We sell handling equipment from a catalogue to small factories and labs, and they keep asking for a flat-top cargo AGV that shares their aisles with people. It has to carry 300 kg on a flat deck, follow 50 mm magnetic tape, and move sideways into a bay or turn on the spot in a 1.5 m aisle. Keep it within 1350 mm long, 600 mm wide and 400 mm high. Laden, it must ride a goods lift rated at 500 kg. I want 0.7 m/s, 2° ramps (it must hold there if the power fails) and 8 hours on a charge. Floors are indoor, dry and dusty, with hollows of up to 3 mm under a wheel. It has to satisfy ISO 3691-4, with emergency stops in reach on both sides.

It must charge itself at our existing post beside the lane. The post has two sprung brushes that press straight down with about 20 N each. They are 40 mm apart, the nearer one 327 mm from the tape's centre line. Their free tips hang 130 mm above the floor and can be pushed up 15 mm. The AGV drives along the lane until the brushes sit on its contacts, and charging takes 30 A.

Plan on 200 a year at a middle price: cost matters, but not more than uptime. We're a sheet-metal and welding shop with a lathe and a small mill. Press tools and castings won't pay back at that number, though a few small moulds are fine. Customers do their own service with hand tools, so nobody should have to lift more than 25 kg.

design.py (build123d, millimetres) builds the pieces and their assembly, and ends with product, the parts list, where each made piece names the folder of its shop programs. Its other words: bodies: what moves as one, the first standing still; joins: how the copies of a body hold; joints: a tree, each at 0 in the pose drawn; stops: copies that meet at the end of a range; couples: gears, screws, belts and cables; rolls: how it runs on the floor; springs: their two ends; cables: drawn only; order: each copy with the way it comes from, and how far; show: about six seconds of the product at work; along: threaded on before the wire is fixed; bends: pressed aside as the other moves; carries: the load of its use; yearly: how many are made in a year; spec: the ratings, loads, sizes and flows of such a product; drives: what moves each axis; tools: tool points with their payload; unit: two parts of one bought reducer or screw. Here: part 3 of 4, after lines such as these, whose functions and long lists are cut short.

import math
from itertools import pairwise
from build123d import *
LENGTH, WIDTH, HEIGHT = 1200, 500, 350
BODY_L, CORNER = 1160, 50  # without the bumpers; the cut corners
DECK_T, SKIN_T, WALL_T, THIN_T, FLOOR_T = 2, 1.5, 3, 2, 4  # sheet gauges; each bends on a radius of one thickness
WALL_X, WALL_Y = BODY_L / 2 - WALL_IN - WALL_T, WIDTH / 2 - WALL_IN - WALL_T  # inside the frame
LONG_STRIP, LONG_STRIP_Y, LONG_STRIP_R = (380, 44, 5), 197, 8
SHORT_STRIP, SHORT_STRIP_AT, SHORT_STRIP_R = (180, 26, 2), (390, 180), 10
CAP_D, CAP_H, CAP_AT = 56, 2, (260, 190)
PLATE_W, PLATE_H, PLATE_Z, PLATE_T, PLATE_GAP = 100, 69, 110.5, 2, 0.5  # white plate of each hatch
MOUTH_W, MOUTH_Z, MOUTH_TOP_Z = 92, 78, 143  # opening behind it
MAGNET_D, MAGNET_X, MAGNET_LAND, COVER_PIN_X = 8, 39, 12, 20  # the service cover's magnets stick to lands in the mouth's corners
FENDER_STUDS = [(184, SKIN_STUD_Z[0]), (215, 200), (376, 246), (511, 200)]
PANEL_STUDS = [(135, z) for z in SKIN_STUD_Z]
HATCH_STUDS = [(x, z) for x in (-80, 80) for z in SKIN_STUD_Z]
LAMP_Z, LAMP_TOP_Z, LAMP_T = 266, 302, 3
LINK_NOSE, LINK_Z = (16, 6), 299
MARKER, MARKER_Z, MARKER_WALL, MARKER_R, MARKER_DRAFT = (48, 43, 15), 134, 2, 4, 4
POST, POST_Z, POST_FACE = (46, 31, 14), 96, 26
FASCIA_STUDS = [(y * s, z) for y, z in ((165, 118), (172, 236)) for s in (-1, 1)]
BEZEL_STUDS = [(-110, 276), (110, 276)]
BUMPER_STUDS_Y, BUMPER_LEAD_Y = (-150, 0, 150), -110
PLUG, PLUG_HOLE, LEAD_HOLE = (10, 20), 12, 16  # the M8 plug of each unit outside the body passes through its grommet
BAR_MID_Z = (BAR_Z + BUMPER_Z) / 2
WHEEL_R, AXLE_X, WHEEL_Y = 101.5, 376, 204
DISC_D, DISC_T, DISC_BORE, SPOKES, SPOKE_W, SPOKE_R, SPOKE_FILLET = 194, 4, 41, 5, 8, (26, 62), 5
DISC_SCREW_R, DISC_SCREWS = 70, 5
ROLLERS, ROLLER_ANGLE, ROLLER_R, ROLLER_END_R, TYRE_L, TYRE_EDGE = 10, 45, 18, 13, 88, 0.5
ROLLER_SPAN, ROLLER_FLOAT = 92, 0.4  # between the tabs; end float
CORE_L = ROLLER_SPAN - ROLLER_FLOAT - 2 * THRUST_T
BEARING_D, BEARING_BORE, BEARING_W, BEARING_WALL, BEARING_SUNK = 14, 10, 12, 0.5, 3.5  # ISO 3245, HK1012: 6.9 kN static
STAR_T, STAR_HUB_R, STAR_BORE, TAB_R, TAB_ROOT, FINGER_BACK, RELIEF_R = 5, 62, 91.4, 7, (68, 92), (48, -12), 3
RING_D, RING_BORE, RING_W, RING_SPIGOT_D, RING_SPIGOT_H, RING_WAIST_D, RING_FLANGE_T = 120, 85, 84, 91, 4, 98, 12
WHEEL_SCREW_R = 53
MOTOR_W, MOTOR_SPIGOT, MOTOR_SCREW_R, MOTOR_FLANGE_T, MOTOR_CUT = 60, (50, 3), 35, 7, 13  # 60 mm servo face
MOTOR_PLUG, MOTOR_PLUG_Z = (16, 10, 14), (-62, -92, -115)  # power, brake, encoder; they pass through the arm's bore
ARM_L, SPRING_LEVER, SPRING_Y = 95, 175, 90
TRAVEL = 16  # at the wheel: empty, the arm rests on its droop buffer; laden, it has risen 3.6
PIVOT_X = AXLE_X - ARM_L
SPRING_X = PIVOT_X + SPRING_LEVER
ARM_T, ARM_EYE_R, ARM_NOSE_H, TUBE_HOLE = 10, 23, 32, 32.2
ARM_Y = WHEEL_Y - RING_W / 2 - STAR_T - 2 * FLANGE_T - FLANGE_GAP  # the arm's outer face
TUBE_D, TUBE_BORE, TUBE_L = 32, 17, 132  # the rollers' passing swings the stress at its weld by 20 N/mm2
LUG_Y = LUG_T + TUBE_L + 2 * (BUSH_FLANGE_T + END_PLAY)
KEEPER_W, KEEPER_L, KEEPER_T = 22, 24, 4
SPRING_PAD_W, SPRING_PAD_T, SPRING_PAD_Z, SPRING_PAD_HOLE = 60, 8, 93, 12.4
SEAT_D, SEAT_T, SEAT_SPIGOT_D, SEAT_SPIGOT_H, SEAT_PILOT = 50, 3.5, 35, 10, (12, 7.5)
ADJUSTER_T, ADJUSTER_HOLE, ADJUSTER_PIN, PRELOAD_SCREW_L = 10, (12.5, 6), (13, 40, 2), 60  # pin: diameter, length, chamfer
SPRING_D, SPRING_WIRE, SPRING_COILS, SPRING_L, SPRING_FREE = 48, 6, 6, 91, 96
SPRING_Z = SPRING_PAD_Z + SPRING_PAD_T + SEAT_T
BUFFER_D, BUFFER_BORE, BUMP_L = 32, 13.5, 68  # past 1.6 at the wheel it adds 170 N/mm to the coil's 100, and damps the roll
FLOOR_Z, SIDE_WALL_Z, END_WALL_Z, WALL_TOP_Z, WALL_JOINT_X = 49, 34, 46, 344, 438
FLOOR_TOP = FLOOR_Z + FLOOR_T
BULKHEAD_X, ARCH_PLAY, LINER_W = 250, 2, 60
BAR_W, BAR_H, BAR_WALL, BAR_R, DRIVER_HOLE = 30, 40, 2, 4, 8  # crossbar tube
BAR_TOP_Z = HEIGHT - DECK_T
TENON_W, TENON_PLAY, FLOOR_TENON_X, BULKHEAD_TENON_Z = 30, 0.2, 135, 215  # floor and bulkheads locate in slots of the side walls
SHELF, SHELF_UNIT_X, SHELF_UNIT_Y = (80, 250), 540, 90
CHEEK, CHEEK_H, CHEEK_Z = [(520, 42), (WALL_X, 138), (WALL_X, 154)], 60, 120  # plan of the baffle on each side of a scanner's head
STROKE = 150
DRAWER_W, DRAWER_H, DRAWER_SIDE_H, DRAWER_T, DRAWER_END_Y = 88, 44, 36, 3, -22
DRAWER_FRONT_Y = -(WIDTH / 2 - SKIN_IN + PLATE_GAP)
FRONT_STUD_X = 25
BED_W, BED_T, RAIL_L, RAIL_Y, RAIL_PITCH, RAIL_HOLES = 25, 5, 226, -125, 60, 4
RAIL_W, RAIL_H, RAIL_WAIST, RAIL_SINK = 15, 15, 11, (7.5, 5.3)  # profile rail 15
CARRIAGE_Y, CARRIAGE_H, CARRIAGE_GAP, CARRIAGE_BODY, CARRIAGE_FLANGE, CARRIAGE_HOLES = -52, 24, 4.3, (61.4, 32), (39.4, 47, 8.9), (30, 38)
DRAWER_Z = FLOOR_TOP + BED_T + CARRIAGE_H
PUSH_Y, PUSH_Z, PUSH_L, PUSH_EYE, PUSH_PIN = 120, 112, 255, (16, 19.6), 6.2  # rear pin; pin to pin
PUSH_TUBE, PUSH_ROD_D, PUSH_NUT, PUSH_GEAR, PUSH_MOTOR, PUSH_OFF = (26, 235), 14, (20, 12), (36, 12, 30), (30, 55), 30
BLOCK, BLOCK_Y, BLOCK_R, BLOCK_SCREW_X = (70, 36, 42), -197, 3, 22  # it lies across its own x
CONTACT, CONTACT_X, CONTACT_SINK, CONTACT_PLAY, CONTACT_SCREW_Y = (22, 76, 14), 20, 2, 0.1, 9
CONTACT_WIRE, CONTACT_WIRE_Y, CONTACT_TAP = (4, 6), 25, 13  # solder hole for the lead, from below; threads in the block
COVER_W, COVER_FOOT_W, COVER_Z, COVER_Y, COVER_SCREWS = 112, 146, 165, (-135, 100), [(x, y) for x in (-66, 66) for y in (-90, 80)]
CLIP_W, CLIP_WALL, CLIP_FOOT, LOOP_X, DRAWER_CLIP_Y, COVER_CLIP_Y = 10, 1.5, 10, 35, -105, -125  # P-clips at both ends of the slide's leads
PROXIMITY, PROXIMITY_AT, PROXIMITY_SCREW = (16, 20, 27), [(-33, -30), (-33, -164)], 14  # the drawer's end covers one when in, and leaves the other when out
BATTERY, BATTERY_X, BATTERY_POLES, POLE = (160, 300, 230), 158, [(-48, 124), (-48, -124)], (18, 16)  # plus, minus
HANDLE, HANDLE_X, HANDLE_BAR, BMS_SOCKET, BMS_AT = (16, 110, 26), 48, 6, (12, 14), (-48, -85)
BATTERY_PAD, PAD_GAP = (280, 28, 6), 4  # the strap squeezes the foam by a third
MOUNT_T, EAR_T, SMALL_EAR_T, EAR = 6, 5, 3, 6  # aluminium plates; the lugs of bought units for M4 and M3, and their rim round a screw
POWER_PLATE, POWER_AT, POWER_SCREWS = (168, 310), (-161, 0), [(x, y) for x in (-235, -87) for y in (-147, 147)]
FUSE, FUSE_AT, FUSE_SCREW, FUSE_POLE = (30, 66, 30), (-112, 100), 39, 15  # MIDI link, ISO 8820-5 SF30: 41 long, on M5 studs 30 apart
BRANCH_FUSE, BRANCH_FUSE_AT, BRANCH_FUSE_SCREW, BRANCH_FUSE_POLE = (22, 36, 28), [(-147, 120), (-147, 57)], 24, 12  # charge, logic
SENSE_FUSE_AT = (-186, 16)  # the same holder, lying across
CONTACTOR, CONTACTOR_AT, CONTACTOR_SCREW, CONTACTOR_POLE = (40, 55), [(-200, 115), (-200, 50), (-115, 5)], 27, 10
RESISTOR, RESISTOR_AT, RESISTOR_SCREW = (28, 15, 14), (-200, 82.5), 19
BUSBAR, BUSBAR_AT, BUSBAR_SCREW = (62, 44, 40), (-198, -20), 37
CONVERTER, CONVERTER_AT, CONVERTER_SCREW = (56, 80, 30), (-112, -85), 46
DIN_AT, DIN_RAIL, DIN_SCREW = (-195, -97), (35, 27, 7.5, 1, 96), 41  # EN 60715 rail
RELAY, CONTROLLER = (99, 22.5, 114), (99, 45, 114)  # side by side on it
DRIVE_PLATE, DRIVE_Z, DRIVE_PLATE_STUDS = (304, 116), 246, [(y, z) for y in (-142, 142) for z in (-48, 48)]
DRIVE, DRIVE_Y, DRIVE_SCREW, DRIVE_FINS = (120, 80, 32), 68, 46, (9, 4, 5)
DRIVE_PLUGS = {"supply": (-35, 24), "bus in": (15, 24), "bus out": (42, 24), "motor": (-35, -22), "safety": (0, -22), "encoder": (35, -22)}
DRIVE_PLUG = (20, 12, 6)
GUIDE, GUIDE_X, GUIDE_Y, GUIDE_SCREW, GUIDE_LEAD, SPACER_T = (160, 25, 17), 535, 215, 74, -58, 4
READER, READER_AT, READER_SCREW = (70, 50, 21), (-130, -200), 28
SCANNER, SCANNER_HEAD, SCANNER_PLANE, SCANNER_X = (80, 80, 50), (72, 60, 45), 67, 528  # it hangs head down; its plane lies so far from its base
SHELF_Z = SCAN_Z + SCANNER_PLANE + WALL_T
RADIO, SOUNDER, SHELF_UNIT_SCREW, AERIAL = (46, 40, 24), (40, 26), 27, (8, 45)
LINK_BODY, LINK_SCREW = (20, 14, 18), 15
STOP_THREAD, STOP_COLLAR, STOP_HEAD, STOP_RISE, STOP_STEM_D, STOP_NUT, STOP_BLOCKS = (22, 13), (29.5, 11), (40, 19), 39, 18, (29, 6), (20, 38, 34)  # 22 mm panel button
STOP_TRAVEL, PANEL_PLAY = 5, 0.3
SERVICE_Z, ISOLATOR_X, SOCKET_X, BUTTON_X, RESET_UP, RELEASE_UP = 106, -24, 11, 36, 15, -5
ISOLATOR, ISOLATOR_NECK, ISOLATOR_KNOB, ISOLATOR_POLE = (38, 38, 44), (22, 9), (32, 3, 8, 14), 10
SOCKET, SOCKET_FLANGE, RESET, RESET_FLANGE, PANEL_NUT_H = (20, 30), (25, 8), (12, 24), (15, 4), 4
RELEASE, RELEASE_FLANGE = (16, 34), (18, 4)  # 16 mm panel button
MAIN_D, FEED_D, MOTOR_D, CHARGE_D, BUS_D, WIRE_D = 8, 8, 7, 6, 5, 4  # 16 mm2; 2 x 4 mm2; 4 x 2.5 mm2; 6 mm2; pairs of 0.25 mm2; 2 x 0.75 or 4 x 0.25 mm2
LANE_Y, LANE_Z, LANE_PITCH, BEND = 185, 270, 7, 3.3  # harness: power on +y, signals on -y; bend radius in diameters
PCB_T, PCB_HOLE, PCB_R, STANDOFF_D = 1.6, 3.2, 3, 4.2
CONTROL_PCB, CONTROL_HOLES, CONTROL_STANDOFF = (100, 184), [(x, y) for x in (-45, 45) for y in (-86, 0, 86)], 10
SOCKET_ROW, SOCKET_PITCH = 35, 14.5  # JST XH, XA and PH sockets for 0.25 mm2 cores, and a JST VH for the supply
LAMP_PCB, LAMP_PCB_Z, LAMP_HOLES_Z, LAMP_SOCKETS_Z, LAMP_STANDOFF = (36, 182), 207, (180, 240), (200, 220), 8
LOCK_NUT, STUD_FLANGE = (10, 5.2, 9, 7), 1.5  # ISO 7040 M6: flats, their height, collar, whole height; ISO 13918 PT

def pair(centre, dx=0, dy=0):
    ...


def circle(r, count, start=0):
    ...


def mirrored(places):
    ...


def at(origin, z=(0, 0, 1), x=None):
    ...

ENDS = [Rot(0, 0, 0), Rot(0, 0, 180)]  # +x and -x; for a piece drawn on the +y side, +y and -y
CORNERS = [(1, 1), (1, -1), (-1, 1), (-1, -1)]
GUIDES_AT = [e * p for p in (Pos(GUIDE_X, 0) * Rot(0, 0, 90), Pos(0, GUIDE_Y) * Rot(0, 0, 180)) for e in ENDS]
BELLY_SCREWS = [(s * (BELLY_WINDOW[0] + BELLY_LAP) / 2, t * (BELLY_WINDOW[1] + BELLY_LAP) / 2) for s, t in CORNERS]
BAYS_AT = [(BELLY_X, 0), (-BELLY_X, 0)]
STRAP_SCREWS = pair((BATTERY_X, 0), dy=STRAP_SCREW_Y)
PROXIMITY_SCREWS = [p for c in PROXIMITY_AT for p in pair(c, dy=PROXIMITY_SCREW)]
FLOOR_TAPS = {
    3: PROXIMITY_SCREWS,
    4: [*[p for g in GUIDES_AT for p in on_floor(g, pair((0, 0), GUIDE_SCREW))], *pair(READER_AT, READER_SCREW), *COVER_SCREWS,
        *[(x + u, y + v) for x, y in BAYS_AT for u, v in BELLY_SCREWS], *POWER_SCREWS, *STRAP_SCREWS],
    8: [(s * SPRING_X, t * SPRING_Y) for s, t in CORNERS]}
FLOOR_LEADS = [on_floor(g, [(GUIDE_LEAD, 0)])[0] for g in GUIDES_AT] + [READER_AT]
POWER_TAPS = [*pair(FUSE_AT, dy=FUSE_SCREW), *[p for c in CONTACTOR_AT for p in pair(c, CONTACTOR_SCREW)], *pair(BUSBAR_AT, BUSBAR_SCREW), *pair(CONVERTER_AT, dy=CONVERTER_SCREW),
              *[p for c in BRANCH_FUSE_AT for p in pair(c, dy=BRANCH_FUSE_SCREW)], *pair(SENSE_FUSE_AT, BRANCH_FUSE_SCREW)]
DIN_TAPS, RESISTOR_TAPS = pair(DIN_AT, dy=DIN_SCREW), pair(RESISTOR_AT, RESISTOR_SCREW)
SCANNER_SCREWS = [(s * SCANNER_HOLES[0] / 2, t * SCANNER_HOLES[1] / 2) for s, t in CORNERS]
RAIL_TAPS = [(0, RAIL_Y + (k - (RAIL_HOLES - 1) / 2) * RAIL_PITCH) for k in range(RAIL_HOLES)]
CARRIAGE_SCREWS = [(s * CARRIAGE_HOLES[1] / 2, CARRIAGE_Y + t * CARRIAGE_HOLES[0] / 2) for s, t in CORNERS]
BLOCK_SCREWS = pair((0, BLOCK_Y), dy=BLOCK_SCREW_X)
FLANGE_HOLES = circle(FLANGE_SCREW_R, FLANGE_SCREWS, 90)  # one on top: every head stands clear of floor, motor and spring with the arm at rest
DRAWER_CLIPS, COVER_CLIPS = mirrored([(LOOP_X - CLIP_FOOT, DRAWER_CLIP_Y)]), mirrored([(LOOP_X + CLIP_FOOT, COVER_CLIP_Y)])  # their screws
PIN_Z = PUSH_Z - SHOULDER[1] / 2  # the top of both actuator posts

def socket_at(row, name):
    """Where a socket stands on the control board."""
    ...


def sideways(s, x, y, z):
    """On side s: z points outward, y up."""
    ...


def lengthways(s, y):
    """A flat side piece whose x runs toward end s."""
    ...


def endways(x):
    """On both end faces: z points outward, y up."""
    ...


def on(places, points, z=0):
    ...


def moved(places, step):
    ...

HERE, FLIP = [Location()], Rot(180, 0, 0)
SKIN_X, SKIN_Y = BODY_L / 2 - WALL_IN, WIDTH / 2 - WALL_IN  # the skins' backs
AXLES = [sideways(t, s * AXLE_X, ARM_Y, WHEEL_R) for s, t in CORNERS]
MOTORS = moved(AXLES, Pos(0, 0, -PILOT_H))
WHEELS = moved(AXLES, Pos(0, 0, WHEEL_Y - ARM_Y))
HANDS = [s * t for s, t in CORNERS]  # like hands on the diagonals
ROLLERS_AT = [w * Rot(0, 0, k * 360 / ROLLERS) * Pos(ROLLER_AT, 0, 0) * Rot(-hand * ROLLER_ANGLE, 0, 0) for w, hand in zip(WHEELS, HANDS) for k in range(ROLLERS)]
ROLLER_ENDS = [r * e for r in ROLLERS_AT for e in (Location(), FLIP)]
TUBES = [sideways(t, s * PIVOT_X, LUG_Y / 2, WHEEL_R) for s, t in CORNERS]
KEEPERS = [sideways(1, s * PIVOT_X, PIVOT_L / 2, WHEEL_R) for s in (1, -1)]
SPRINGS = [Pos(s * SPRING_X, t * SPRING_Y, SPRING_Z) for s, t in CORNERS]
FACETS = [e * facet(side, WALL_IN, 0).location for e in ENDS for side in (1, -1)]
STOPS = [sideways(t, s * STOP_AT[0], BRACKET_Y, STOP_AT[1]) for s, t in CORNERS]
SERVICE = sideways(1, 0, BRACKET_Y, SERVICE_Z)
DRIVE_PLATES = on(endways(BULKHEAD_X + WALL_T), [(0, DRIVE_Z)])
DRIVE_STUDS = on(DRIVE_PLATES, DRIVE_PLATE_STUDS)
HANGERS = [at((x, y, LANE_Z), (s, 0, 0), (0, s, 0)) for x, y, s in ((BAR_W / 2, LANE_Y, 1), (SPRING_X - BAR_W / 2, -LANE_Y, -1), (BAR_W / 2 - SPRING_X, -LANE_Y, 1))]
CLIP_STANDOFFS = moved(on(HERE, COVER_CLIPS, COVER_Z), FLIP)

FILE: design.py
CLIPS = [*[Pos(x, y, DRAWER_Z + DRAWER_T) * Rot(0, 0, 180 * (x < 0)) for x, y in DRAWER_CLIPS],
         *[Pos(x, y, COVER_Z - CONTROL_STANDOFF) * FLIP * Rot(0, 0, 180 * (x > 0)) for x, y in COVER_CLIPS]]
DRIVES = [at((s * (BULKHEAD_X + WALL_T + MOUNT_T), t * DRIVE_Y, DRIVE_Z), (s, 0, 0), (0, s, 0)) for s, t in CORNERS]
SIDE_STUDS = [sideways(t, s * x, SKIN_Y, z) * FLIP for studs in (FENDER_STUDS, PANEL_STUDS) for s, t in CORNERS for x, z in studs]
HATCH_STUDS_AT = [sideways(t, x, SKIN_Y, z) * FLIP for t in (1, -1) for x, z in HATCH_STUDS]
END_STUDS = moved(on(endways(SKIN_X), FASCIA_STUDS) + on(endways(SKIN_X), BEZEL_STUDS), FLIP)
BUMPER_STUDS = moved(on(endways(SKIN_X), [(y, BAR_MID_Z) for y in BUMPER_STUDS_Y]), FLIP)
FRONT = sideways(-1, 0, -DRAWER_FRONT_Y, PLATE_Z)
FRONT_STUDS = moved(on([FRONT], pair((0, 0), FRONT_STUD_X)), FLIP)
ACTUATOR = at((0, PUSH_Y, PUSH_Z), (0, -1, 0), (1, 0, 0))
BLOCK_AT = Pos(0, BLOCK_Y, DRAWER_Z + DRAWER_T) * Rot(0, 0, 90)
CONTACTS = [BLOCK_AT * e * Pos(-CONTACT_X, 0, BLOCK[2] - CONTACT_SINK) for e in ENDS]
POWER_Z, GUIDE_Z, CONTROL_Z = FLOOR_TOP + MOUNT_T, FLOOR_Z - SPACER_T - GUIDE[2], COVER_Z - THIN_T + CONTROL_STANDOFF
SHELF_UNITS = [Pos(s * SHELF_UNIT_X, -SHELF_UNIT_Y, SHELF_Z) for s in (1, -1)]
SCANNERS = moved(ENDS, Pos(SCANNER_X, 0, SHELF_Z - WALL_T) * FLIP)
BUTTONS = on([SERVICE], [(-BUTTON_X, RESET_UP), (-BUTTON_X, RELEASE_UP)])
LINKS = moved(on(endways(WALL_X), [(0, LINK_Z)]), FLIP)
LAMP_BOARDS = on(FACETS, [(0, LAMP_PCB_Z)], -LAMP_STANDOFF - PCB_T)
DISC_Z = RING_W / 2 + STAR_T

AT = {
    "Floor": [Pos(0, 0, FLOOR_Z)],
    "Service wall": [sideways(1, 0, WALL_Y, 0)],
    "Side wall": [sideways(-1, 0, WALL_Y, 0)],
    "Finger chute": ENDS,
    "End wall": ENDS,
    "Bulkhead": endways(BULKHEAD_X),
    "Arch liner": [sideways(t, s * AXLE_X, WALL_Y - LINER_W / 2, 0) for s, t in CORNERS],
    "Middle crossbar": [Pos(0, 0, BAR_TOP_Z - BAR_H / 2)],
    "Cap crossbar": moved(ENDS, Pos(CAP_AT[0], 0, BAR_TOP_Z - BAR_H / 2)),
    "Spring crossbar": moved(ENDS, Pos(SPRING_X, 0, BAR_TOP_Z - BAR_H / 2)),
    "Deck boss": [Pos(s * x, t * y, BAR_TOP_Z) for x, y in (CAP_AT, (SPRING_X, SHORT_STRIP_AT[1])) for s, t in CORNERS],
    "Rod boss": moved(SPRINGS, Pos(0, 0, BAR_TOP_Z - SPRING_Z)),
    "Pivot lug": [lengthways(s, y) * Pos(PIVOT_X, WHEEL_R) for s in (1, -1) for y in (LUG_Y, 0, -LUG_Y)],
    "Deck rest": on(endways(WALL_X - WALL_T), [(0, BAR_TOP_Z)]),
    "Cable hanger": HANGERS,
    "Stop bracket": STOPS,
    "Service bracket": [SERVICE],
    "Sensor shelf": moved(ENDS, Pos(0, 0, SHELF_Z - WALL_T)),
    "Scanner cheek": [e * Pos(0, 0, CHEEK_Z) * side for e in ENDS for side in (Location(), FLIP)],
    "Rail bed": [Pos(0, 0, FLOOR_TOP)],
    "Floor post": [Pos(0, PUSH_Y, PIN_Z)],
    "Battery tray": [Pos(BATTERY_X, 0, FLOOR_TOP)],
    "Belly cover": on(HERE, BAYS_AT, FLOOR_Z - THIN_T),
    "Belly screw": moved(on(on(HERE, BAYS_AT), BELLY_SCREWS, FLOOR_Z - THIN_T), FLIP),
    "Grommet": on(endways(BULKHEAD_X), mirrored([(LANE_Y, LANE_Z)])) + HANGERS,
    "Lead sleeve": on(HERE, FLOOR_LEADS, FLOOR_TOP) + moved(on(endways(WALL_X), [(BUMPER_LEAD_Y, BAR_MID_Z)]), FLIP),

    "Deck": HERE,
    "Long strip": moved(ENDS, Pos(0, LONG_STRIP_Y, HEIGHT)),
    "Short strip": [Pos(s * SHORT_STRIP_AT[0], t * SHORT_STRIP_AT[1], HEIGHT) for s, t in CORNERS],
    "Deck cap": [Pos(s * CAP_AT[0], t * CAP_AT[1], HEIGHT) for s, t in CORNERS],
    "Deck screw": [Pos(s * CAP_AT[0], t * CAP_AT[1], HEIGHT + CAP_H) for s, t in CORNERS],
    "Fender": [lengthways(s, t * (SKIN_Y + SKIN_T / 2)) for s, t in CORNERS],
    "Side panel": [lengthways(s, t * (SKIN_Y + SKIN_T / 2)) for s, t in CORNERS],
    "Hatch": [sideways(t, 0, SKIN_Y + SKIN_T / 2, 0) for t in (1, -1)],
    "Service cover": [ENDS[1] * FRONT],
    "Magnet": on([sideways(1, 0, SKIN_Y, 0)], mirrored([(MAGNET_X, MOUTH_Z + MAGNET_LAND / 2), (MAGNET_X, MOUTH_TOP_Z - MAGNET_LAND / 2)])),
    "Cover pin": moved(on([sideways(1, 0, -DRAWER_FRONT_Y, 0)], mirrored([(COVER_PIN_X, MOUTH_Z + (5 + STUD_FLANGE + TENON_PLAY) / 2)])), FLIP),
    "Fascia": ENDS,
    "Bezel": ENDS,
    "Left lamp": ENDS,
    "Right lamp": ENDS,
    "Red strip": [e * at((SKIN_X + SKIN_T + LAMP_T / 2, 0, 0), (s, 0, 0), (0, s, 0)) for e in ENDS for s in (1, -1)],
    "Surround": endways(SKIN_X + SKIN_T),
    "End plate": endways(SKIN_X + SKIN_T),
    "Green marker": on(FACETS[1:3], [(0, MARKER_Z)]),
    "Amber marker": on(FACETS[::3], [(0, MARKER_Z)]),
    "Corner post": on(FACETS, [(0, POST_Z)]),
    "Side stud": SIDE_STUDS,
    "Hatch stud": HATCH_STUDS_AT,
    "End stud": END_STUDS,
    "Skin nut": moved(SIDE_STUDS + HATCH_STUDS_AT + END_STUDS, Pos(0, 0, WALL_T)),
    "Bumper": ENDS,
    "Bumper carrier": ENDS,
    "Ribbon switch": ENDS,
    "Bumper stud": BUMPER_STUDS,
    "Bumper nut": moved(BUMPER_STUDS, Pos(0, 0, WALL_T)),

    "Arm plate": [lengthways(s, t * (ARM_Y - ARM_T / 2)) * Pos(PIVOT_X, WHEEL_R) for s, t in CORNERS],
    "Pivot tube": TUBES,
    "Pivot bush": [p * e * Pos(0, 0, TUBE_L / 2) for p in TUBES for e in (Location(), FLIP)],
    "Pivot shaft": [sideways(1, s * PIVOT_X, 0, WHEEL_R) for s in (1, -1)],
    "Pivot keeper": KEEPERS,
    "Pivot screw": on(KEEPERS, [(0, 0)], KEEPER_T),
    "Keeper screw": on(KEEPERS, [(0, -KEEPER_L)], KEEPER_T),
    "Spring pad": [Pos(s * SPRING_X, t * SPRING_Y, SPRING_PAD_Z) * Rot(0, 0, 90 - 90 * t) for s, t in CORNERS],
    "Spring seat": SPRINGS,
    "Spring": SPRINGS,
    "Spring adjuster": moved(SPRINGS, Pos(0, 0, SPRING_L) * FLIP),
    "Bump buffer": moved(SPRINGS, Pos(0, 0, SPRING_L - SEAT_SPIGOT_H - BUMP_L)),
    "Droop buffer": on(HERE, FLOOR_TAPS[8], FLOOR_TOP),
    "Preload screw": moved(SPRINGS, Pos(0, 0, SPRING_L + ADJUSTER_T - ADJUSTER_HOLE[1] + PRELOAD_SCREW_L)),

    "Reducer carrier": AXLES,
    "Reducer hub": AXLES,
    "Reducer sun": AXLES,
    "Reducer screw": moved(on(AXLES, FLANGE_HOLES, -ARM_T), FLIP),
    "Motor stator": MOTORS,
    "Motor brake": MOTORS,
    "Motor encoder": MOTORS,
    "Motor rotor": MOTORS,
    "Motor screw": moved(on(MOTORS, circle(MOTOR_SCREW_R, 4, 45), -MOTOR_FLANGE_T), FLIP),

    "Wheel ring": WHEELS,
    "Right star": [w * e for w, hand in zip(WHEELS, HANDS) if hand > 0 for e in (Location(), FLIP)],
    "Left star": [w * e for w, hand in zip(WHEELS, HANDS) if hand < 0 for e in (Location(), FLIP)],
    "Wheel screw": on(WHEELS, circle(WHEEL_SCREW_R, SPOKES), DISC_Z),
    "Guard disc": moved(WHEELS, Pos(0, 0, DISC_Z)),
    "Disc screw": on(WHEELS, circle(DISC_SCREW_R, DISC_SCREWS), DISC_Z + DISC_T),
    "Roller core": ROLLERS_AT,
    "Roller tyre": ROLLERS_AT,
    "Roller axle": ROLLERS_AT,
    "Bearing inner": moved(ROLLER_ENDS, Pos(0, 0, CORE_L / 2 - BEARING_SUNK - BEARING_W)),
    "Bearing outer": moved(ROLLER_ENDS, Pos(0, 0, CORE_L / 2 - BEARING_SUNK - BEARING_W)),
    "Roller cap": moved(ROLLER_ENDS, Pos(0, 0, CORE_L / 2)),
    "Roller screw": moved(ROLLERS_AT, Pos(0, 0, ROLLER_SPAN / 2 + STAR_T)),
    "Roller nut": moved(ROLLERS_AT, FLIP * Pos(0, 0, ROLLER_SPAN / 2 + STAR_T)),

    "Rail": [Pos(0, 0, FLOOR_TOP + BED_T)],
    "Carriage": [Pos(0, 0, FLOOR_TOP + BED_T)],
    "Rail screw": on(HERE, RAIL_TAPS, FLOOR_TOP + BED_T + RAIL_H - RAIL_SINK[1]),
    "Drawer": [Pos(0, 0, DRAWER_Z)],
    "Drawer screw": on(HERE, CARRIAGE_SCREWS, DRAWER_Z + DRAWER_T),
    "Drawer post": [Pos(0, PUSH_Y - PUSH_L, PIN_Z)],
    "Drawer front": [FRONT],
    "Front stud": FRONT_STUDS,
    "Front nut": moved(FRONT_STUDS, Pos(0, 0, DRAWER_T)),
    "Contact block": [BLOCK_AT],
    "Block screw": moved(on(HERE, BLOCK_SCREWS, DRAWER_Z), FLIP),
    "Contact": CONTACTS,
    "Contact screw": on(CONTACTS, pair((0, 0), dy=CONTACT_SCREW_Y), CONTACT[2]),
    "Actuator housing": [ACTUATOR],
    "Actuator rod": [ACTUATOR],
    "Actuator pin": on(HERE, [(0, PUSH_Y), (0, PUSH_Y - PUSH_L)], PIN_Z),
    "Proximity switch": on(HERE, PROXIMITY_AT, FLOOR_TOP),
    "Proximity screw": on(HERE, PROXIMITY_SCREWS, FLOOR_TOP + SMALL_EAR_T),
    "Lead clip": CLIPS,
    "Clip screw": moved(CLIPS, Pos(0, 0, 2 * CLIP_WALL)),
    "Clip standoff": CLIP_STANDOFFS,
    "Slide cover": [Pos(0, 0, FLOOR_TOP)],
    "Cover screw": on(HERE, COVER_SCREWS, FLOOR_TOP + THIN_T),

    "Battery": [Pos(BATTERY_X, 0, FLOOR_TOP + THIN_T)],
    "Battery strap": [Pos(BATTERY_X, 0, FLOOR_TOP)],
    "Battery pad": [Pos(BATTERY_X, 0, FLOOR_TOP + THIN_T + BATTERY[2] + PAD_GAP - BATTERY_PAD[2]) * Rot(0, 0, 90)],
    "Strap screw": on(HERE, STRAP_SCREWS, FLOOR_TOP + THIN_T),
    "Power plate": [Pos(0, 0, FLOOR_TOP)],
    "Power plate screw": on(HERE, POWER_SCREWS, POWER_Z),
    "Main fuse": [Pos(*FUSE_AT, POWER_Z)],
    "Charge fuse": [Pos(*BRANCH_FUSE_AT[0], POWER_Z)],
    "Logic fuse": [Pos(*BRANCH_FUSE_AT[1], POWER_Z)],
    "Sense fuse": [Pos(*SENSE_FUSE_AT, POWER_Z) * Rot(0, 0, 90)],
    "Contactor": on(HERE, CONTACTOR_AT, POWER_Z),
    "Precharge resistor": [Pos(*RESISTOR_AT, POWER_Z)],
    "Resistor screw": on(HERE, RESISTOR_TAPS, POWER_Z + SMALL_EAR_T),
    "Busbar block": [Pos(*BUSBAR_AT, POWER_Z)],
    "Converter": [Pos(*CONVERTER_AT, POWER_Z)],
    "Switchgear screw": on(HERE, POWER_TAPS, POWER_Z + EAR_T),
    "DIN rail": [Pos(*DIN_AT, POWER_Z)],
    "DIN rail screw": on(HERE, DIN_TAPS, POWER_Z + DIN_RAIL[3]),
    "Safety controller": [Pos(*DIN_AT, POWER_Z) * Pos(0, -RELAY[1] / 2)],
    "Safety relay": [Pos(*DIN_AT, POWER_Z) * Pos(0, CONTROLLER[1] / 2)],
    "Drive plate": DRIVE_PLATES,
    "Drive stud": DRIVE_STUDS,
    "Drive nut": moved(DRIVE_STUDS, Pos(0, 0, MOUNT_T)),
    "Servo drive": DRIVES,
    "Drive screw": on(DRIVES, pair((0, 0), dy=DRIVE_SCREW), EAR_T),
    "Control board": [Pos(0, 0, CONTROL_Z)],
    "Control standoff": on(HERE, CONTROL_HOLES, COVER_Z - THIN_T),
    "Control board screw": on(HERE, CONTROL_HOLES, CONTROL_Z + PCB_T),
    "Lamp board": LAMP_BOARDS,
    "Lamp standoff": moved(on(FACETS, [(0, z) for z in LAMP_HOLES_Z]), FLIP),
    "Lamp board screw": moved(on(FACETS, [(0, z) for z in LAMP_HOLES_Z], -LAMP_STANDOFF - PCB_T), FLIP),
    "Guide spacer": moved(GUIDES_AT, Pos(0, 0, FLOOR_Z - SPACER_T)),
    "Guide bar": moved(GUIDES_AT, Pos(0, 0, GUIDE_Z)),
    "Guide screw": moved(on(GUIDES_AT, pair((0, 0), GUIDE_SCREW), GUIDE_Z), FLIP),
    "Tag reader": [Pos(*READER_AT, FLOOR_Z - READER[2])],
    "Reader screw": moved(on(HERE, pair(READER_AT, READER_SCREW), FLOOR_Z - READER[2]), FLIP),
    "Scanner": SCANNERS,
    "Scanner screw": moved(on(SCANNERS, SCANNER_SCREWS, -WALL_T), FLIP),
    "Radio": SHELF_UNITS[:1],
    "Sounder": SHELF_UNITS[1:],
    "Shelf screw": on(SHELF_UNITS, pair((0, 0), dy=SHELF_UNIT_SCREW), SMALL_EAR_T),
    "Optical link": LINKS,
    "Link screw": on(LINKS, pair((0, 0), LINK_SCREW), SMALL_EAR_T),
    "Stop body": STOPS,
    "Stop head": STOPS,
    "Stop nut": STOPS,
    "Stop contacts": STOPS,
    "Isolator": [SERVICE * Pos(-ISOLATOR_X, 0)],
    "Isolator nut": [SERVICE * Pos(-ISOLATOR_X, 0, -THIN_T) * FLIP],
    "Isolator knob": [SERVICE * Pos(-ISOLATOR_X, 0)],
    "Charge socket": [SERVICE * Pos(-SOCKET_X, 0)],
    "Socket nut": [SERVICE * Pos(-SOCKET_X, 0, -THIN_T) * FLIP],
    "Reset button": BUTTONS[:1],
    "Reset nut": moved(BUTTONS[:1], Pos(0, 0, -THIN_T) * FLIP),
    "Release button": BUTTONS[1:],
    "Release nut": moved(BUTTONS[1:], Pos(0, 0, -THIN_T) * FLIP),
}


# ================================================================ harness
def spot(name, k, *point):
    """A point of a copy, in the vehicle."""
    return (AT[name][k] * Pos(*point)).position


def way(place, direction=(0, 0, 1)):
    return [round(v, 6) for v in (place * Pos(*direction)).position - place.position]


def lead(d, colour, *corners, bodies=None):
    """A cable along straight runs, bent round each corner; bodies names what carries each corner, if not the frame."""
    points, bodies = [Vector(c) for c in corners], bodies or ["frame"] * len(corners)
    ways = [(b - a).normalized() for a, b in pairwise(points)]
    through = [(bodies[0], points[0], ways[0])]
    for body, p, (a, b) in zip(bodies[1:], points[1:], pairwise(ways)):
        setback = BEND * d * math.tan(math.radians(a.get_angle(b)) / 2)
        through += [(body, p - a * setback, a), (body, p + b * setback, b)]
    through.append((bodies[-1], points[-1], ways[-1]))
    return {"d": d, "finish": f"{colour} rubber", "through": [[body, list(p), list(w)] for body, p, w in through]}


def level(point, z):
    return Vector(point.X, point.Y, z)


def bridge(d, colour, a, b, z):
    """From one top terminal up to height z, across, and down to another."""
    return lead(d, colour, a, level(a, z), level(b, z), b)


def board(row, name):
    return spot("Control board", 0, *socket_at(row, name), PCB_T)


def drive_plug(k, name, out=0):
    return spot("Servo drive", k, *DRIVE_PLUGS[name], DRIVE[2] + DRIVE_PLUG[2] + out)


def lamp_socket(k, upper, out=0):
    return spot("Lamp board", k, 0, LAMP_SOCKETS_Z[upper] - LAMP_PCB_Z, -out)


def motor_plug(k, i):
    return spot("Motor stator", k, 0, MOTOR_W / 2 + MOTOR_PLUG[1], MOTOR_PLUG_Z[i])


def pole(k, side, y=0):
    return spot("Contactor", k, side * CONTACTOR_POLE, y, CONTACTOR[1])


def coil(k):
    return spot("Contactor", k, 0, -CONTACTOR[0] / 3, CONTACTOR[1] - EAR)


def busbar(i, j):
    return spot("Busbar block", 0, i * BUSBAR[0] / 5, j * BUSBAR[1] / 3, BUSBAR[2])


def relay(i):
    return spot("Safety relay", 0, (i - 4) * RELAY[0] / 10, 0, DIN_RAIL[2] / 2 + RELAY[2])


def safety(i, j):
    return spot("Safety controller", 0, (i - 4) * CONTROLLER[0] / 10, j * CONTROLLER[1] / 4, DIN_RAIL[2] / 2 + CONTROLLER[2])


def converter(i, j):
    return spot("Converter", 0, i * CONVERTER[0] / 4, j * CONVERTER[1] / 3, CONVERTER[2])


def stop(k, side):
    return spot("Stop contacts", k, side * STOP_BLOCKS[0] / 4, STOP_BLOCKS[1] / 2, EAR - STOP_THREAD[1] - STOP_BLOCKS[2])


LOW_Z, MID_Z, HIGH_Z, TOP_Z = 150, 205, 235, 300  # levels of the harness in the middle bay
TURN_OUT, GUIDE_TURN_Z, LOOP_Y = 32, 83, -10  # straight run off a plug; where a guide lead turns down; the far end of the slide's loop
FUSE_IN, FUSE_OUT = (spot("Main fuse", 0, 0, s * FUSE_POLE, FUSE[2]) for s in (1, -1))
CHARGE_IN, CHARGE_OUT, LOGIC_OUT, LOGIC_IN = (spot(name, 0, 0, s * BRANCH_FUSE_POLE, BRANCH_FUSE[2]) for name in ("Charge fuse", "Logic fuse") for s in (1, -1))
SENSE_OUT, SENSE_IN = (spot("Sense fuse", 0, 0, s * BRANCH_FUSE_POLE, BRANCH_FUSE[2]) for s in (1, -1))
PLUS, MINUS = (spot("Battery", 0, x - POLE[0] / 2, y, BATTERY[2] + POLE[1] / 2) for x, y in BATTERY_POLES)
SWITCH_IN, SWITCH_OUT = (spot("Isolator", 0, s * ISOLATOR_POLE, 0, -THIN_T - ISOLATOR[2]) for s in (1, -1))
INWARD, BESIDE = Vector(0, -TURN_OUT, 0), Vector(MAIN_D, 0, 0)  # leads on one terminal lie side by side


def from_panel(d, colour, terminal, z, target, inward=INWARD):
    return lead(d, colour, terminal, terminal + inward, level(terminal + inward, z), level(target, z), target)


def power_leads():
    leads = [lead(MAIN_D, "red", PLUS, level(FUSE_IN, PLUS.Z), FUSE_IN),
             from_panel(MAIN_D, "red", SWITCH_IN, MID_Z, FUSE_OUT),
             from_panel(MAIN_D, "red", SWITCH_OUT, HIGH_Z, pole(0, 1)),
             bridge(MAIN_D, "red", pole(0, -1), pole(1, -1), LOW_Z),
             bridge(MAIN_D, "red", pole(1, 1), busbar(1, 1), LOW_Z),
             lead(MAIN_D, "black", MINUS, Vector(0, MINUS.Y, MINUS.Z), level(busbar(1, -1), MINUS.Z), busbar(1, -1)),
             bridge(CHARGE_D, "red", pole(0, 1, -EAR), LOGIC_IN, LOW_Z + 2 * MAIN_D),
             bridge(WIRE_D, "red", LOGIC_OUT, converter(1, 1), LOW_Z + 3 * MAIN_D),
             bridge(WIRE_D, "black", busbar(2, -1), converter(-1, 1), LOW_Z),
             bridge(CHARGE_D, "red", pole(0, 1, EAR), CHARGE_IN, LOW_Z - 2 * MAIN_D),
             *[bridge(WIRE_D, "red", spot("Precharge resistor", 0, s * CONTACTOR_POLE, EAR / 2, RESISTOR[2]), pole(1, s, EAR), LOW_Z - 2 * MAIN_D) for s in (-1, 1)],
             bridge(CHARGE_D, "red", pole(2, 1), CHARGE_OUT - BESIDE / 2, LOW_Z),
             bridge(CHARGE_D, "red", pole(2, -1, EAR), SENSE_IN, LOW_Z - MAIN_D),
             from_panel(CHARGE_D, "red", spot("Charge socket", 0, SOCKET[0] / 4, 0, -SOCKET[1]), MID_Z - 2 * MAIN_D, CHARGE_OUT + BESIDE / 2),
             from_panel(CHARGE_D, "black", spot("Charge socket", 0, -SOCKET[0] / 4, 0, -SOCKET[1]), HIGH_Z + 2 * MAIN_D, busbar(2, 0))]
    for k, (s, t) in enumerate(CORNERS):
        start, y, z = busbar(-(k // 2) - 1, t), LANE_Y + s * t * LANE_PITCH, LANE_Z + t * LANE_PITCH
        out = drive_plug(k, "supply", TURN_OUT + (1 - t) * FEED_D)
        leads.append(lead(FEED_D, "black", start, level(start, z), (start.X, y, z), (out.X, y, z), out, drive_plug(k, "supply")))
        start, brake, x, y, z = relay(4 + s * (3 + t) // 2), motor_plug(k, 1), s * (AXLE_X - TURN_OUT / 2 + t * WIRE_D), LANE_Y + s * t * LANE_PITCH / 2, LANE_Z
        leads.append(lead(WIRE_D, "black", start, level(start, z), (start.X, y, z), (x, y, z), (x, brake.Y, z), level(brake, MID_Z), brake, bodies=["frame"] * 5 + [f"arm {k + 1}"] * 2))
        for name, d, colour, plug in (("motor", MOTOR_D, "orange", motor_plug(k, 0)), ("encoder", BUS_D, "green", motor_plug(k, 2))):
            leads.append({"d": d, "finish": f"{colour} rubber", "through": [["frame", list(drive_plug(k, name)), [s, 0, 0]], [f"arm {k + 1}", list(plug), [0, 0, -1]]]})
    for k, (colour, target) in enumerate((("red", pole(2, -1)), ("black", busbar(2, 1)))):
        tail, low, high = spot("Contact", k, 0, CONTACT_WIRE_Y, 0), *(spot("Lead clip", k + n, CLIP_FOOT, 0, CHARGE_D / 2 + CLIP_WALL) for n in (0, 2))
        rise = level(high, MID_Z + k * MAIN_D) + INWARD
        leads.append(lead(CHARGE_D, colour, tail, level(tail, low.Z), (tail.X, low.Y - 1.5 * TURN_OUT, low.Z), low + INWARD / 2, (low.X, LOOP_Y, low.Z), (high.X, LOOP_Y, high.Z),
                          high + INWARD, rise, level(target, rise.Z), target, bodies=["slide"] * 6 + ["frame"] * 4))
    return leads


def end_leads(s):
    """What runs along the signal lane to the end s: four leads from the safety controller, five from the control board."""
    e, near, far = (1 - s) // 2, CORNERS.index((s, -1)), CORNERS.index((s, 1))
    lamp, other = (1, 0) if s > 0 else (2, 3)
    unit = ("Radio", RADIO[2]) if s > 0 else ("Sounder", SOUNDER[1])
    back = Vector(-s * TURN_OUT, 0, 0)
    scanner, link = spot("Scanner", e, -SCANNER[0] / 2, 0, SCANNER[2] / 2), spot("Optical link", e, 0, 0, LINK_BODY[2])
    guide, top = spot("Guide bar", e, GUIDE_LEAD, 0, GUIDE[2] + PLUG[1]), spot(unit[0], 0, 0, 0, unit[1])
    ribbon = spot("Ribbon switch", e, SKIN_X + THIN_T - PLUG[1], BUMPER_LEAD_Y, BAR_MID_Z)
    straight = lambda turn, end: lambda y, z: [(turn.X, y, z), turn, end]
    to_drive = lambda k, name, out: straight(drive_plug(k, name, out), drive_plug(k, name))
    runs = {"far drive": to_drive(far, "safety", 2 * TURN_OUT), "near drive": to_drive(near, "safety", 1.4 * TURN_OUT),
            "ribbon": lambda y, z: [((ribbon + 1.5 * back).X, y, z), ((ribbon + 1.5 * back).X, y, ribbon.Z), ribbon + 1.5 * back, ribbon],
            "scanner": straight(scanner + 2.5 * back, scanner),
            "link": straight(link + back, link),
            unit[0].lower(): lambda y, z: [(top.X, y, z), level(top, z), top],
            "drives": to_drive(near, "bus in", TURN_OUT),
            "guide": lambda y, z: [(guide.X, y, z), (guide.X, y, GUIDE_TURN_Z), level(guide, GUIDE_TURN_Z), guide],
            "lamps": straight(lamp_socket(lamp, 0, 1.25 * TURN_OUT), lamp_socket(lamp, 0))}
    leads = []
    for i, (name, tail) in enumerate(runs.items()):
        y, z = (1 - i // 3) * LANE_PITCH - LANE_Y, LANE_Z + (i % 3 - 1) * LANE_PITCH
        start = safety(5 + i if s > 0 else 4 - i, -1) if i < 4 else board(s, name)
        x = start.X if i < 4 else s * (SOCKET_ROW + 4 * LANE_PITCH * (1 - 2 * (i % 2)))
        leads.append(lead(BUS_D if name in ("drives", "guide", "scanner", "near drive", "far drive") else WIRE_D, "yellow" if i < 4 else "grey", start, level(start, z), (x, y, z), *tail(y, z)))
    leads.append(lead(BUS_D, "grey", drive_plug(near, "bus out"), drive_plug(near, "bus out", TURN_OUT * 0.6), drive_plug(far, "bus in", TURN_OUT * 0.6), drive_plug(far, "bus in")))
    near_out, far_out, z = lamp_socket(lamp, 1, TURN_OUT), lamp_socket(other, 1, TURN_OUT), HIGH_Z + 2 * MAIN_D  # the second socket passes the lamps' lead on, over the shelf
    leads.append(lead(WIRE_D, "grey", lamp_socket(lamp, 1), near_out, level(near_out, z), level(far_out, z), far_out, lamp_socket(other, 1)))
    return leads


def middle_leads():
    behind = [(BULKHEAD_X - EAR, s * (BATTERY[1] / 2 + WIRE_D), TOP_Z) for s in (-1, 1)]  # along the bulkhead, so that the battery lifts out
    bms, side_guides = spot("Battery", 0, BMS_AT[0] - BMS_SOCKET[0] / 2, BMS_AT[1], BATTERY[2] + BMS_SOCKET[1] / 2), [spot("Guide bar", k, GUIDE_LEAD, 0, GUIDE[2] + PLUG[1]) for k in (2, 3)]
    leads = [bridge(WIRE_D, "blue", converter(1, -1), board(-1, "supply"), MID_Z + MAIN_D), bridge(WIRE_D, "blue", converter(-1, -1), safety(8, 1), MID_Z),
             bridge(WIRE_D, "blue", converter(0, 0), relay(8), MID_Z - MAIN_D), bridge(WIRE_D, "yellow", safety(0, 1), relay(0) + BESIDE * 2, MID_Z - MAIN_D),
             bridge(WIRE_D, "grey", safety(7, 1), board(-1, "safety"), HIGH_Z - MAIN_D), bridge(WIRE_D, "blue", coil(2), board(-1, "charge"), MID_Z),
             bridge(WIRE_D, "red", SENSE_OUT, board(1, "post"), HIGH_Z - 2 * MAIN_D), bridge(WIRE_D, "black", busbar(0, -1), board(1, "post") + BESIDE / 2, HIGH_Z - MAIN_D / 2),
             lead(BUS_D, "grey", bms, level(board(1, "battery"), bms.Z), board(1, "battery")),
             bridge(WIRE_D, "yellow", safety(1, 1), coil(0), HIGH_Z - MAIN_D), bridge(WIRE_D, "yellow", safety(3, 1), coil(1), MID_Z + MAIN_D),
             bridge(WIRE_D, "yellow", safety(0, -1), stop(3, -1), MID_Z), bridge(WIRE_D, "yellow", stop(3, 1), stop(1, -1), LOW_Z + MAIN_D),
             lead(WIRE_D, "yellow", stop(1, 1), level(stop(1, 1), TOP_Z), *behind, level(stop(0, -1), TOP_Z), stop(0, -1)),
             bridge(WIRE_D, "yellow", stop(0, 1), stop(2, -1), LOW_Z + MAIN_D),
             bridge(WIRE_D, "yellow", stop(2, 1), safety(2, 1), HIGH_Z + MAIN_D),
             from_panel(WIRE_D, "yellow", spot("Reset button", 0, 0, 0, -RESET[1]), HIGH_Z + 2.5 * MAIN_D, safety(6, 1)),
             from_panel(WIRE_D, "yellow", spot("Charge socket", 0, 0, SOCKET[0] / 4, -SOCKET[1]), HIGH_Z + MAIN_D, safety(5, 1), 0.7 * INWARD),
             from_panel(WIRE_D, "black", spot("Release button", 0, RELEASE[0] / 4, 0, -RELEASE[1]), HIGH_Z - 3 * MAIN_D, relay(7), 1.25 * INWARD),
             from_panel(WIRE_D, "yellow", spot("Release button", 0, -RELEASE[0] / 4, 0, -RELEASE[1]), HIGH_Z + 3.5 * MAIN_D, safety(4, 1)),
             bridge(BUS_D, "grey", side_guides[0], board(1, "side guide"), HIGH_Z), bridge(BUS_D, "grey", side_guides[1], board(-1, "side guide"), HIGH_Z),
             bridge(WIRE_D, "grey", spot("Tag reader", 0, 0, 0, READER[2] + PLUG[1]), board(-1, "reader"), HIGH_Z + MAIN_D)]
    clear_y = COVER_Y[1] + TURN_OUT * 0.75
    for terminal, name, z in ((spot("Actuator housing", 0, -PUSH_OFF - MAIN_D, 0, PUSH_GEAR[1]), "actuator", MID_Z - MAIN_D),
                              (spot("Proximity switch", 0, -EAR, PROXIMITY[1] / 2, PROXIMITY[2] * 0.7), "slide in", MID_Z + MAIN_D)):
        turn = Vector(terminal.X - MAIN_D * (name != "actuator"), clear_y, terminal.Z)
        leads.append(lead(WIRE_D, "black", terminal, turn, level(turn, z), level(board(1, name), z), board(1, name)))
    terminal = spot("Proximity switch", 1, -PROXIMITY[0] / 2, 0, PROXIMITY[2] / 2)
    turn = terminal - Vector(TURN_OUT * 0.75, 0, 0)
    leads.append(lead(WIRE_D, "black", terminal, turn, level(turn, HIGH_Z - MAIN_D), level(board(1, "slide out"), HIGH_Z - MAIN_D), board(1, "slide out")))
    return leads


# ================================================================ bodies, joins and order of assembly
def copies(*names):
    return [f"{name}-{k + 1}" for name in names for k in range(len(AT[name]))]


def share(k, count, *names):
    """The k-th of so many equal shares of each piece's copies."""
    return [c for name in names for c in copies(name)[k * len(AT[name]) // count:(k + 1) * len(AT[name]) // count]]


def place(copy):
    name, _, number = copy.rpartition("-")
    return AT[name][int(number) - 1]


def put(what, direction=(0, 0, 1), travel=400):
    return {"put": what, "from": list(direction), "travel": travel}


def along_z(what, travel, sign=1):
    """Steps for copies that come in along their own z; those that come the same way share a step."""
    steps = {}
    for copy in what:
        steps.setdefault(tuple(way(place(copy), (0, 0, sign))), []).append(copy)
    return [put(some, direction, travel) for direction, some in steps.items()]


def from_inside(what, back, aside=0):
    """Steps for copies that are lowered into the body, moved along x by `aside`, and pushed home along their own z over `back`."""
    ways = {}
    for copy in what:
        ways.setdefault(tuple(way(place(copy), (0, 0, back))), []).append(copy)
    return [{"put": some, "path": [list(home), *([[aside, 0, 0]] if aside else []), [0, 0, HEIGHT]]} for home, some in ways.items()]


def group(name, steps, **how):
    return [{"group": name, "steps": steps}, {"put": [f"@{name}"], **how}]


def coming(direction, travel=400):
    return {"from": list(direction), "travel": travel}


def stars(k):
    return share(k // 2, 2, "Right star" if HANDS[k] > 0 else "Left star")


def skins():
    """Each skin with its studs."""
    fender, fascia = 4 * len(FENDER_STUDS), 2 * len(FASCIA_STUDS)
    side, end = copies("Side stud"), copies("End stud")
    for name, studs in (("Fender", side[:fender]), ("Side panel", side[fender:]), ("Hatch", copies("Hatch stud")), ("Fascia", end[:fascia]), ("Bezel", end[fascia:])):
        each = len(studs) // len(AT[name])
        for k, skin in enumerate(copies(name)):
            yield skin, studs[k * each:(k + 1) * each]


BODIES = {"frame": ["Floor-1"], "slide": copies("Carriage", "Drawer", "Drawer screw", "Drawer post", "Drawer front", "Front stud", "Front nut", "Contact block", "Block screw",
                                                "Contact", "Contact screw", "Actuator rod") + ["Actuator pin-2"] + share(0, 2, "Lead clip", "Clip screw")}
JOINTS = [{"name": "slide", "type": "slide", "on": "frame", "moves": "slide", "at": [0, CARRIAGE_Y, DRAWER_Z], "axis": [0, -1, 0], "range": [0, STROKE]}]
BODIES["service cover"] = copies("Service cover", "Magnet", "Cover pin")
JOINTS.append({"name": "service cover", "type": "slide", "on": "frame", "moves": "service cover", "at": [0, SKIN_Y, PLATE_Z], "axis": [0, 1, 0], "range": [0, CORNER],
               "loose": True})  # its magnets stick to the service wall, and its pins lie over the sill
BODIES["isolator"] = copies("Isolator knob")
JOINTS.append({"name": "isolator", "type": "hinge", "on": "frame", "moves": "isolator", "at": list(place("Isolator-1").position), "axis": [0, 1, 0], "range": [0, 90],
               "holds_by": ["Isolator knob-1", "Isolator-1"]})
SWING = [0, round(math.degrees(math.asin(TRAVEL / ARM_L)), 1)]
for k, (s, t) in enumerate(CORNERS):
    n, count = k + 1, len(ROLLERS_AT)
    BODIES[f"arm {n}"] = share(k, 4, "Arm plate", "Pivot tube", "Pivot bush", "Spring pad", "Spring seat", "Reducer carrier", "Reducer screw", "Motor stator", "Motor brake", "Motor encoder", "Motor screw")
    BODIES[f"rotor {n}"] = share(k, 4, "Motor rotor", "Reducer sun")
    BODIES[f"wheel {n}"] = share(k, 4, "Reducer hub", "Wheel ring", "Wheel screw", "Guard disc", "Disc screw", "Roller axle", "Bearing inner", "Roller screw", "Roller nut") + stars(k)
    JOINTS += [{"name": f"swing {n}", "type": "hinge", "on": "frame", "moves": f"arm {n}", "at": list(TUBES[k].position), "axis": [0, -s, 0], "range": SWING},
               {"name": f"wheel {n}", "type": "hinge", "on": f"arm {n}", "moves": f"wheel {n}", "at": list(WHEELS[k].position), "axis": [0, 1, 0]},
               {"name": f"rotor {n}", "type": "hinge", "on": f"arm {n}", "moves": f"rotor {n}", "at": list(MOTORS[k].position), "axis": [0, 1, 0]}]
    BODIES[f"stop {n}"] = [f"Stop head-{n}"]
    JOINTS.append({"name": f"stop {n}", "type": "slide", "on": "frame", "moves": f"stop {n}", "at": list(STOPS[k].position), "axis": [0, -t, 0], "range": [0, STOP_TRAVEL],
                   "holds_by": [f"Stop head-{n}", f"Stop body-{n}"]})
    for r in range(k * ROLLERS, (k + 1) * ROLLERS):
        BODIES[f"roller {r + 1}"] = share(r, count, "Roller core", "Roller tyre", "Bearing outer", "Roller cap")
        JOINTS.append({"name": f"roller {r + 1}", "type": "hinge", "on": f"wheel {n}", "moves": f"roller {r + 1}", "at": list(ROLLERS_AT[r].position), "axis": way(ROLLERS_AT[r])})


def joined(how, first, second):
    """Joins each copy of the first list to its share of the second."""
    return [[a, second[k * len(second) // len(first)], how] for k, a in enumerate(first)]


WALLS = copies("Service wall", "Side wall")
WALL_BESIDE = [WALLS[(1 - t) // 2] for s, t in CORNERS]

# The frame, the arms and the drawer are MIG welded; studs are welded by capacitor discharge; trims are bonded with a film of elastic adhesive.
# Nuts on studs are serrated, and the rollers' nuts lock themselves; screws in metal go in with medium thread locker.
# The standoffs are self-clinching
JOINS = [
    *joined("weld", copies("Service wall", "Side wall", "End wall", "Bulkhead", "Pivot lug", "Rail bed", "Floor post", "Battery tray"), ["Floor-1"]),
    *joined("weld", copies("Pivot lug"), copies("Bulkhead")),
    *[[wall, other, "weld"] for wall in WALLS for other in copies("End wall", "Bulkhead", "Cap crossbar")],
    *joined("weld", copies("Finger chute"), WALLS), *joined("weld", copies("Finger chute"), copies("Middle crossbar")),
    *[join for name in ("Spring crossbar", "Sensor shelf", "Scanner cheek", "Deck rest") for join in joined("weld", copies(name), copies("End wall"))],
    *joined("weld", copies("Cable hanger"), copies("Middle crossbar", "Spring crossbar")), *joined("weld", copies("Drive stud"), copies("Bulkhead")),
    *joined("weld", copies("Arch liner"), WALL_BESIDE), *joined("weld", copies("Arch liner"), copies("End wall")),
    *joined("weld", copies("Stop bracket"), WALL_BESIDE), ["Service bracket-1", "Service wall-1", "weld"],
    *joined("weld", copies("Deck boss"), copies("Cap crossbar", "Spring crossbar")), *joined("weld", copies("Rod boss"), copies("Spring crossbar")),
    *[[stud, skin, "weld"] for skin, studs in skins() for stud in studs],
    *joined("weld", copies("Bumper stud"), copies("Bumper carrier")), *joined("weld", copies("Front stud"), copies("Drawer front")), *joined("weld", copies("Cover pin"), copies("Service cover")),
    *joined("weld", copies("Pivot tube"), copies("Arm plate")), *joined("weld", copies("Spring pad"), copies("Arm plate")), ["Drawer post-1", "Drawer-1", "weld"],
    *joined("press", copies("Pivot bush"), copies("Pivot tube")), *[join for name in ("Bearing outer", "Roller cap") for join in joined("press", copies(name), copies("Roller core"))],
    *joined("press", copies("Lamp standoff"), copies("End wall")), *joined("press", copies("Control standoff", "Clip standoff"), copies("Slide cover")),
    *joined("press", copies("Lead sleeve"), ["Floor-1"] * len(FLOOR_LEADS) + copies("End wall")),
    *joined("overmould", copies("Roller tyre"), copies("Roller core")),
    *joined("glue", copies("Long strip", "Short strip"), ["Deck-1"]), *joined("glue", copies("Magnet"), copies("Service cover")),
    *[join for name in ("Left lamp", "Right lamp", "Red strip") for join in joined("glue", copies(name), copies("Bezel"))],
    *[join for name in ("Surround", "End plate") for join in joined("glue", copies(name), copies("Fascia"))],
    *[join for name in ("Green marker", "Amber marker", "Corner post") for join in joined("glue", copies(name), copies("End wall"))],
    *[join for name in ("Bumper", "Ribbon switch") for join in joined("glue", copies(name), copies("Bumper carrier"))],
    *joined("glue", copies("Bump buffer"), copies("Spring adjuster")), ["Battery pad-1", "Battery strap-1", "glue"],
    *joined("snap", copies("Safety controller", "Safety relay"), copies("DIN rail"))]

ABOVE, BELOW = (0, 0, 1), (0, 0, -1)
ARM_LIFT, SPRING_LIFT, SPRING_SHIFT, BAY_SHIFT = 52, 30, 44, 70  # the way in over the lugs, over a motor, and from under a crossbar


def frame_steps():
    steps = [{"put": ["Floor-1"]}, put(copies("Rail bed", "Floor post", "Battery tray")), put(copies("Bulkhead")), put(copies("Pivot lug")), *along_z(copies("Drive stud"), 40)]
    for k, t in enumerate((1, -1)):
        brackets = copies("Stop bracket")[k::2] + copies("Service bracket")[k:] + share(k, 2, "Finger chute")
        steps += group(f"side {k + 1}", [{"put": [WALLS[k]]}, put(brackets, (0, -t, 0))], **coming((0, t, 0)))
    for k, s in enumerate((1, -1)):
        steps += group(f"end {k + 1}", [{"put": share(k, 2, "End wall")}, put(share(k, 2, "Sensor shelf", "Scanner cheek", "Deck rest"), (-s, 0, 0))], **coming((s, 0, 0)))
    steps += [put(copies("Arch liner")), put(copies("Middle crossbar"))]
    for k, bar in enumerate(copies("Cap crossbar", "Spring crossbar")):
        bosses = share(k, 4, "Deck boss") + (share(k - 2, 2, "Rod boss") if k > 1 else [])
        steps += group(f"crossbar {k + 1}", [{"put": [bar]}, put(bosses)], **coming(ABOVE))
    return steps + [put(copies("Cable hanger"))] + along_z(copies("Lamp standoff"), 40, -1) + along_z(copies("Grommet", "Lead sleeve"), 30)


def suspension_steps():
    steps = [put(copies("Droop buffer"), travel=60)]
    for k, (s, t) in enumerate(CORNERS):
        out, inward = (0, t, 0), (0, -t, 0)
        steps += group(f"wheel drive {k + 1}", [
            {"put": share(k, 4, "Arm plate")}, put(share(k, 4, "Pivot tube"), inward), put(share(k, 4, "Spring pad"), inward), *along_z(share(k, 4, "Pivot bush"), 40),
            put(share(k, 4, "Spring seat")), put(share(k, 4, "Reducer carrier", "Reducer hub", "Reducer sun"), out), put(share(k, 4, "Reducer screw"), inward),
            put(share(k, 4, "Motor stator", "Motor brake", "Motor encoder", "Motor rotor"), inward), put(share(k, 4, "Motor screw"), inward)],
            path=[[0, 0, ARM_LIFT], [2 * s, 0, 0], [0, t * WIDTH, 0]])
    steps += [put(copies("Pivot shaft"), (0, 1, 0), WIDTH), *along_z(copies("Pivot keeper"), 120), *along_z(copies("Pivot screw", "Keeper screw"), 120)]
    for k, (s, t) in enumerate(CORNERS):
        steps += group(f"strut {k + 1}", [{"put": share(k, 4, "Spring adjuster")}, put(share(k, 4, "Bump buffer"), BELOW), put(share(k, 4, "Spring"), BELOW)],
                       path=[[0, 0, SPRING_LIFT], [-s * SPRING_SHIFT, 0, 0], [0, 0, HEIGHT]])
    return steps + [put(copies("Preload screw"))]


def skin_steps():
    steps = []
    for skin, studs in skins():
        steps += group(skin, [{"put": [skin]}, *along_z(studs, 40)], **coming(way(place(studs[0]), BELOW), 120))
    for k, s in enumerate((1, -1)):
        out = (s, 0, 0)
        steps += group(f"bumper {k + 1}", [{"put": share(k, 2, "Bumper carrier")}, *along_z(share(k, 2, "Bumper stud"), 40), put(share(k, 2, "Ribbon switch"), out),
                                           put(share(k, 2, "Bumper"), out)], **coming(out))
        steps += [put(share(k, 2, "Surround"), out), put(share(k, 2, "End plate"), out), put(share(k, 2, "Red strip"), out)]
        steps += [put(share(k, 2, name), (s, s * side, 0)) for name, side in (("Left lamp", 1), ("Right lamp", -1))]
    nuts, sides = copies("Skin nut"), len(SIDE_STUDS + HATCH_STUDS_AT)
    return steps + from_inside(nuts[:sides], 70) + from_inside(nuts[sides:], 30) + from_inside(copies("Bumper nut"), 84) + along_z(copies("Corner post", "Green marker", "Amber marker"), 60)


def slide_steps():
    beside = {"path": [[0, 0, 100], [0, 30, 0], [-140, 0, 0], [0, 0, HEIGHT]]}
    return [
        {"put": copies("Rail", "Carriage"), **beside}, put(copies("Rail screw")[:-1], travel=40), {**put(copies("Rail screw")[-1:], travel=40), "aside": {"Carriage-1": [0, -RAIL_PITCH, 0]}},
        put(copies("Proximity switch"), travel=60), put(copies("Proximity screw"), travel=40),
        *group("front", [{"put": copies("Drawer front")}, *along_z(copies("Front stud"), 40)])[:1],
        *group("drawer", [{"put": copies("Drawer")}, put(copies("Drawer post")), put(["@front"], (0, -1, 0)), *along_z(copies("Front nut"), 20), put(copies("Contact block")), put(copies("Block screw"), BELOW),
                          put(copies("Contact")), put(copies("Contact screw")), put(share(0, 2, "Lead clip")), put(share(0, 2, "Clip screw"))], **coming((0, -1, 0))),
        *from_inside(copies("Drawer screw"), 80, -100), {"put": copies("Actuator housing", "Actuator rod"), "path": [[0, 0, 100], [-120, 0, 0], [0, 0, HEIGHT]]}, *from_inside(copies("Actuator pin"), 60, -100),
        *group("controller", [{"put": copies("Slide cover")}, put(copies("Control standoff"), BELOW), put(copies("Clip standoff")), put(copies("Control board")),
                              put(copies("Control board screw")), put(share(1, 2, "Lead clip"), BELOW), put(share(1, 2, "Clip screw"), BELOW)],
               path=[[0, 0, 100], [-130, 0, 0], [0, 0, HEIGHT]]),
        put(copies("Cover screw"))]


def electric_steps():
    steps = [put(copies("Guide spacer", "Tag reader", "Belly cover"), BELOW, 60), put(copies("Guide bar"), BELOW, 60), put(copies("Guide screw", "Reader screw", "Belly screw"), BELOW, 60)]
    for k in range(4):
        out = way(STOPS[k])
        steps += [put(share(k, 4, "Stop body", "Stop head"), out, 80), *along_z(share(k, 4, "Stop nut"), 20, -1), *along_z(share(k, 4, "Stop contacts"), 20, -1)]
    steps += [*from_inside(copies("Isolator"), -30, -60), *along_z(copies("Isolator nut"), 80, -1), *along_z(copies("Isolator knob", "Charge socket", "Reset button", "Release button"), 80),
              *from_inside(copies("Socket nut", "Reset nut", "Release nut"), 40, 60),
              *along_z(copies("Lamp board"), 20, -1), *along_z(copies("Lamp board screw"), 20), *along_z(copies("Optical link"), 20), *along_z(copies("Link screw"), 20)]
    for k, s in enumerate((1, -1)):
        steps += [{"put": share(k, 2, "Scanner"), "path": [[-s * SHELF[0], 0, 0], [0, 0, BAY_SHIFT], [-s * BAY_SHIFT, 0, 0], [0, 0, HEIGHT]]},
                  *group(f"drives {k + 1}", [{"put": share(k, 2, "Drive plate")}, put(share(k, 2, "Servo drive"), (s, 0, 0)), put(share(k, 2, "Drive screw"), (s, 0, 0))],
                         path=[[s * BAY_SHIFT, 0, 0], [0, 0, HEIGHT]])]
    return steps + [
        put(copies("Radio", "Sounder")), put(copies("Shelf screw", "Scanner screw")), *along_z(copies("Drive nut"), 40), *slide_steps(),
        *group("switchgear", [{"put": copies("Power plate")}, put(copies("Main fuse", "Charge fuse", "Logic fuse", "Sense fuse", "Contactor", "Precharge resistor", "Busbar block", "Converter", "DIN rail")),
                              put(copies("Switchgear screw", "Resistor screw", "DIN rail screw")), put(copies("Safety controller")), put(copies("Safety relay"))], path=[[0, 0, 140], [20, 0, 0], [0, 0, HEIGHT]]),
        put(copies("Power plate screw")), put(copies("Battery")),
        *group("strap", [{"put": copies("Battery strap")}, put(copies("Battery pad"), BELOW)], **coming(ABOVE)), put(copies("Strap screw"))]
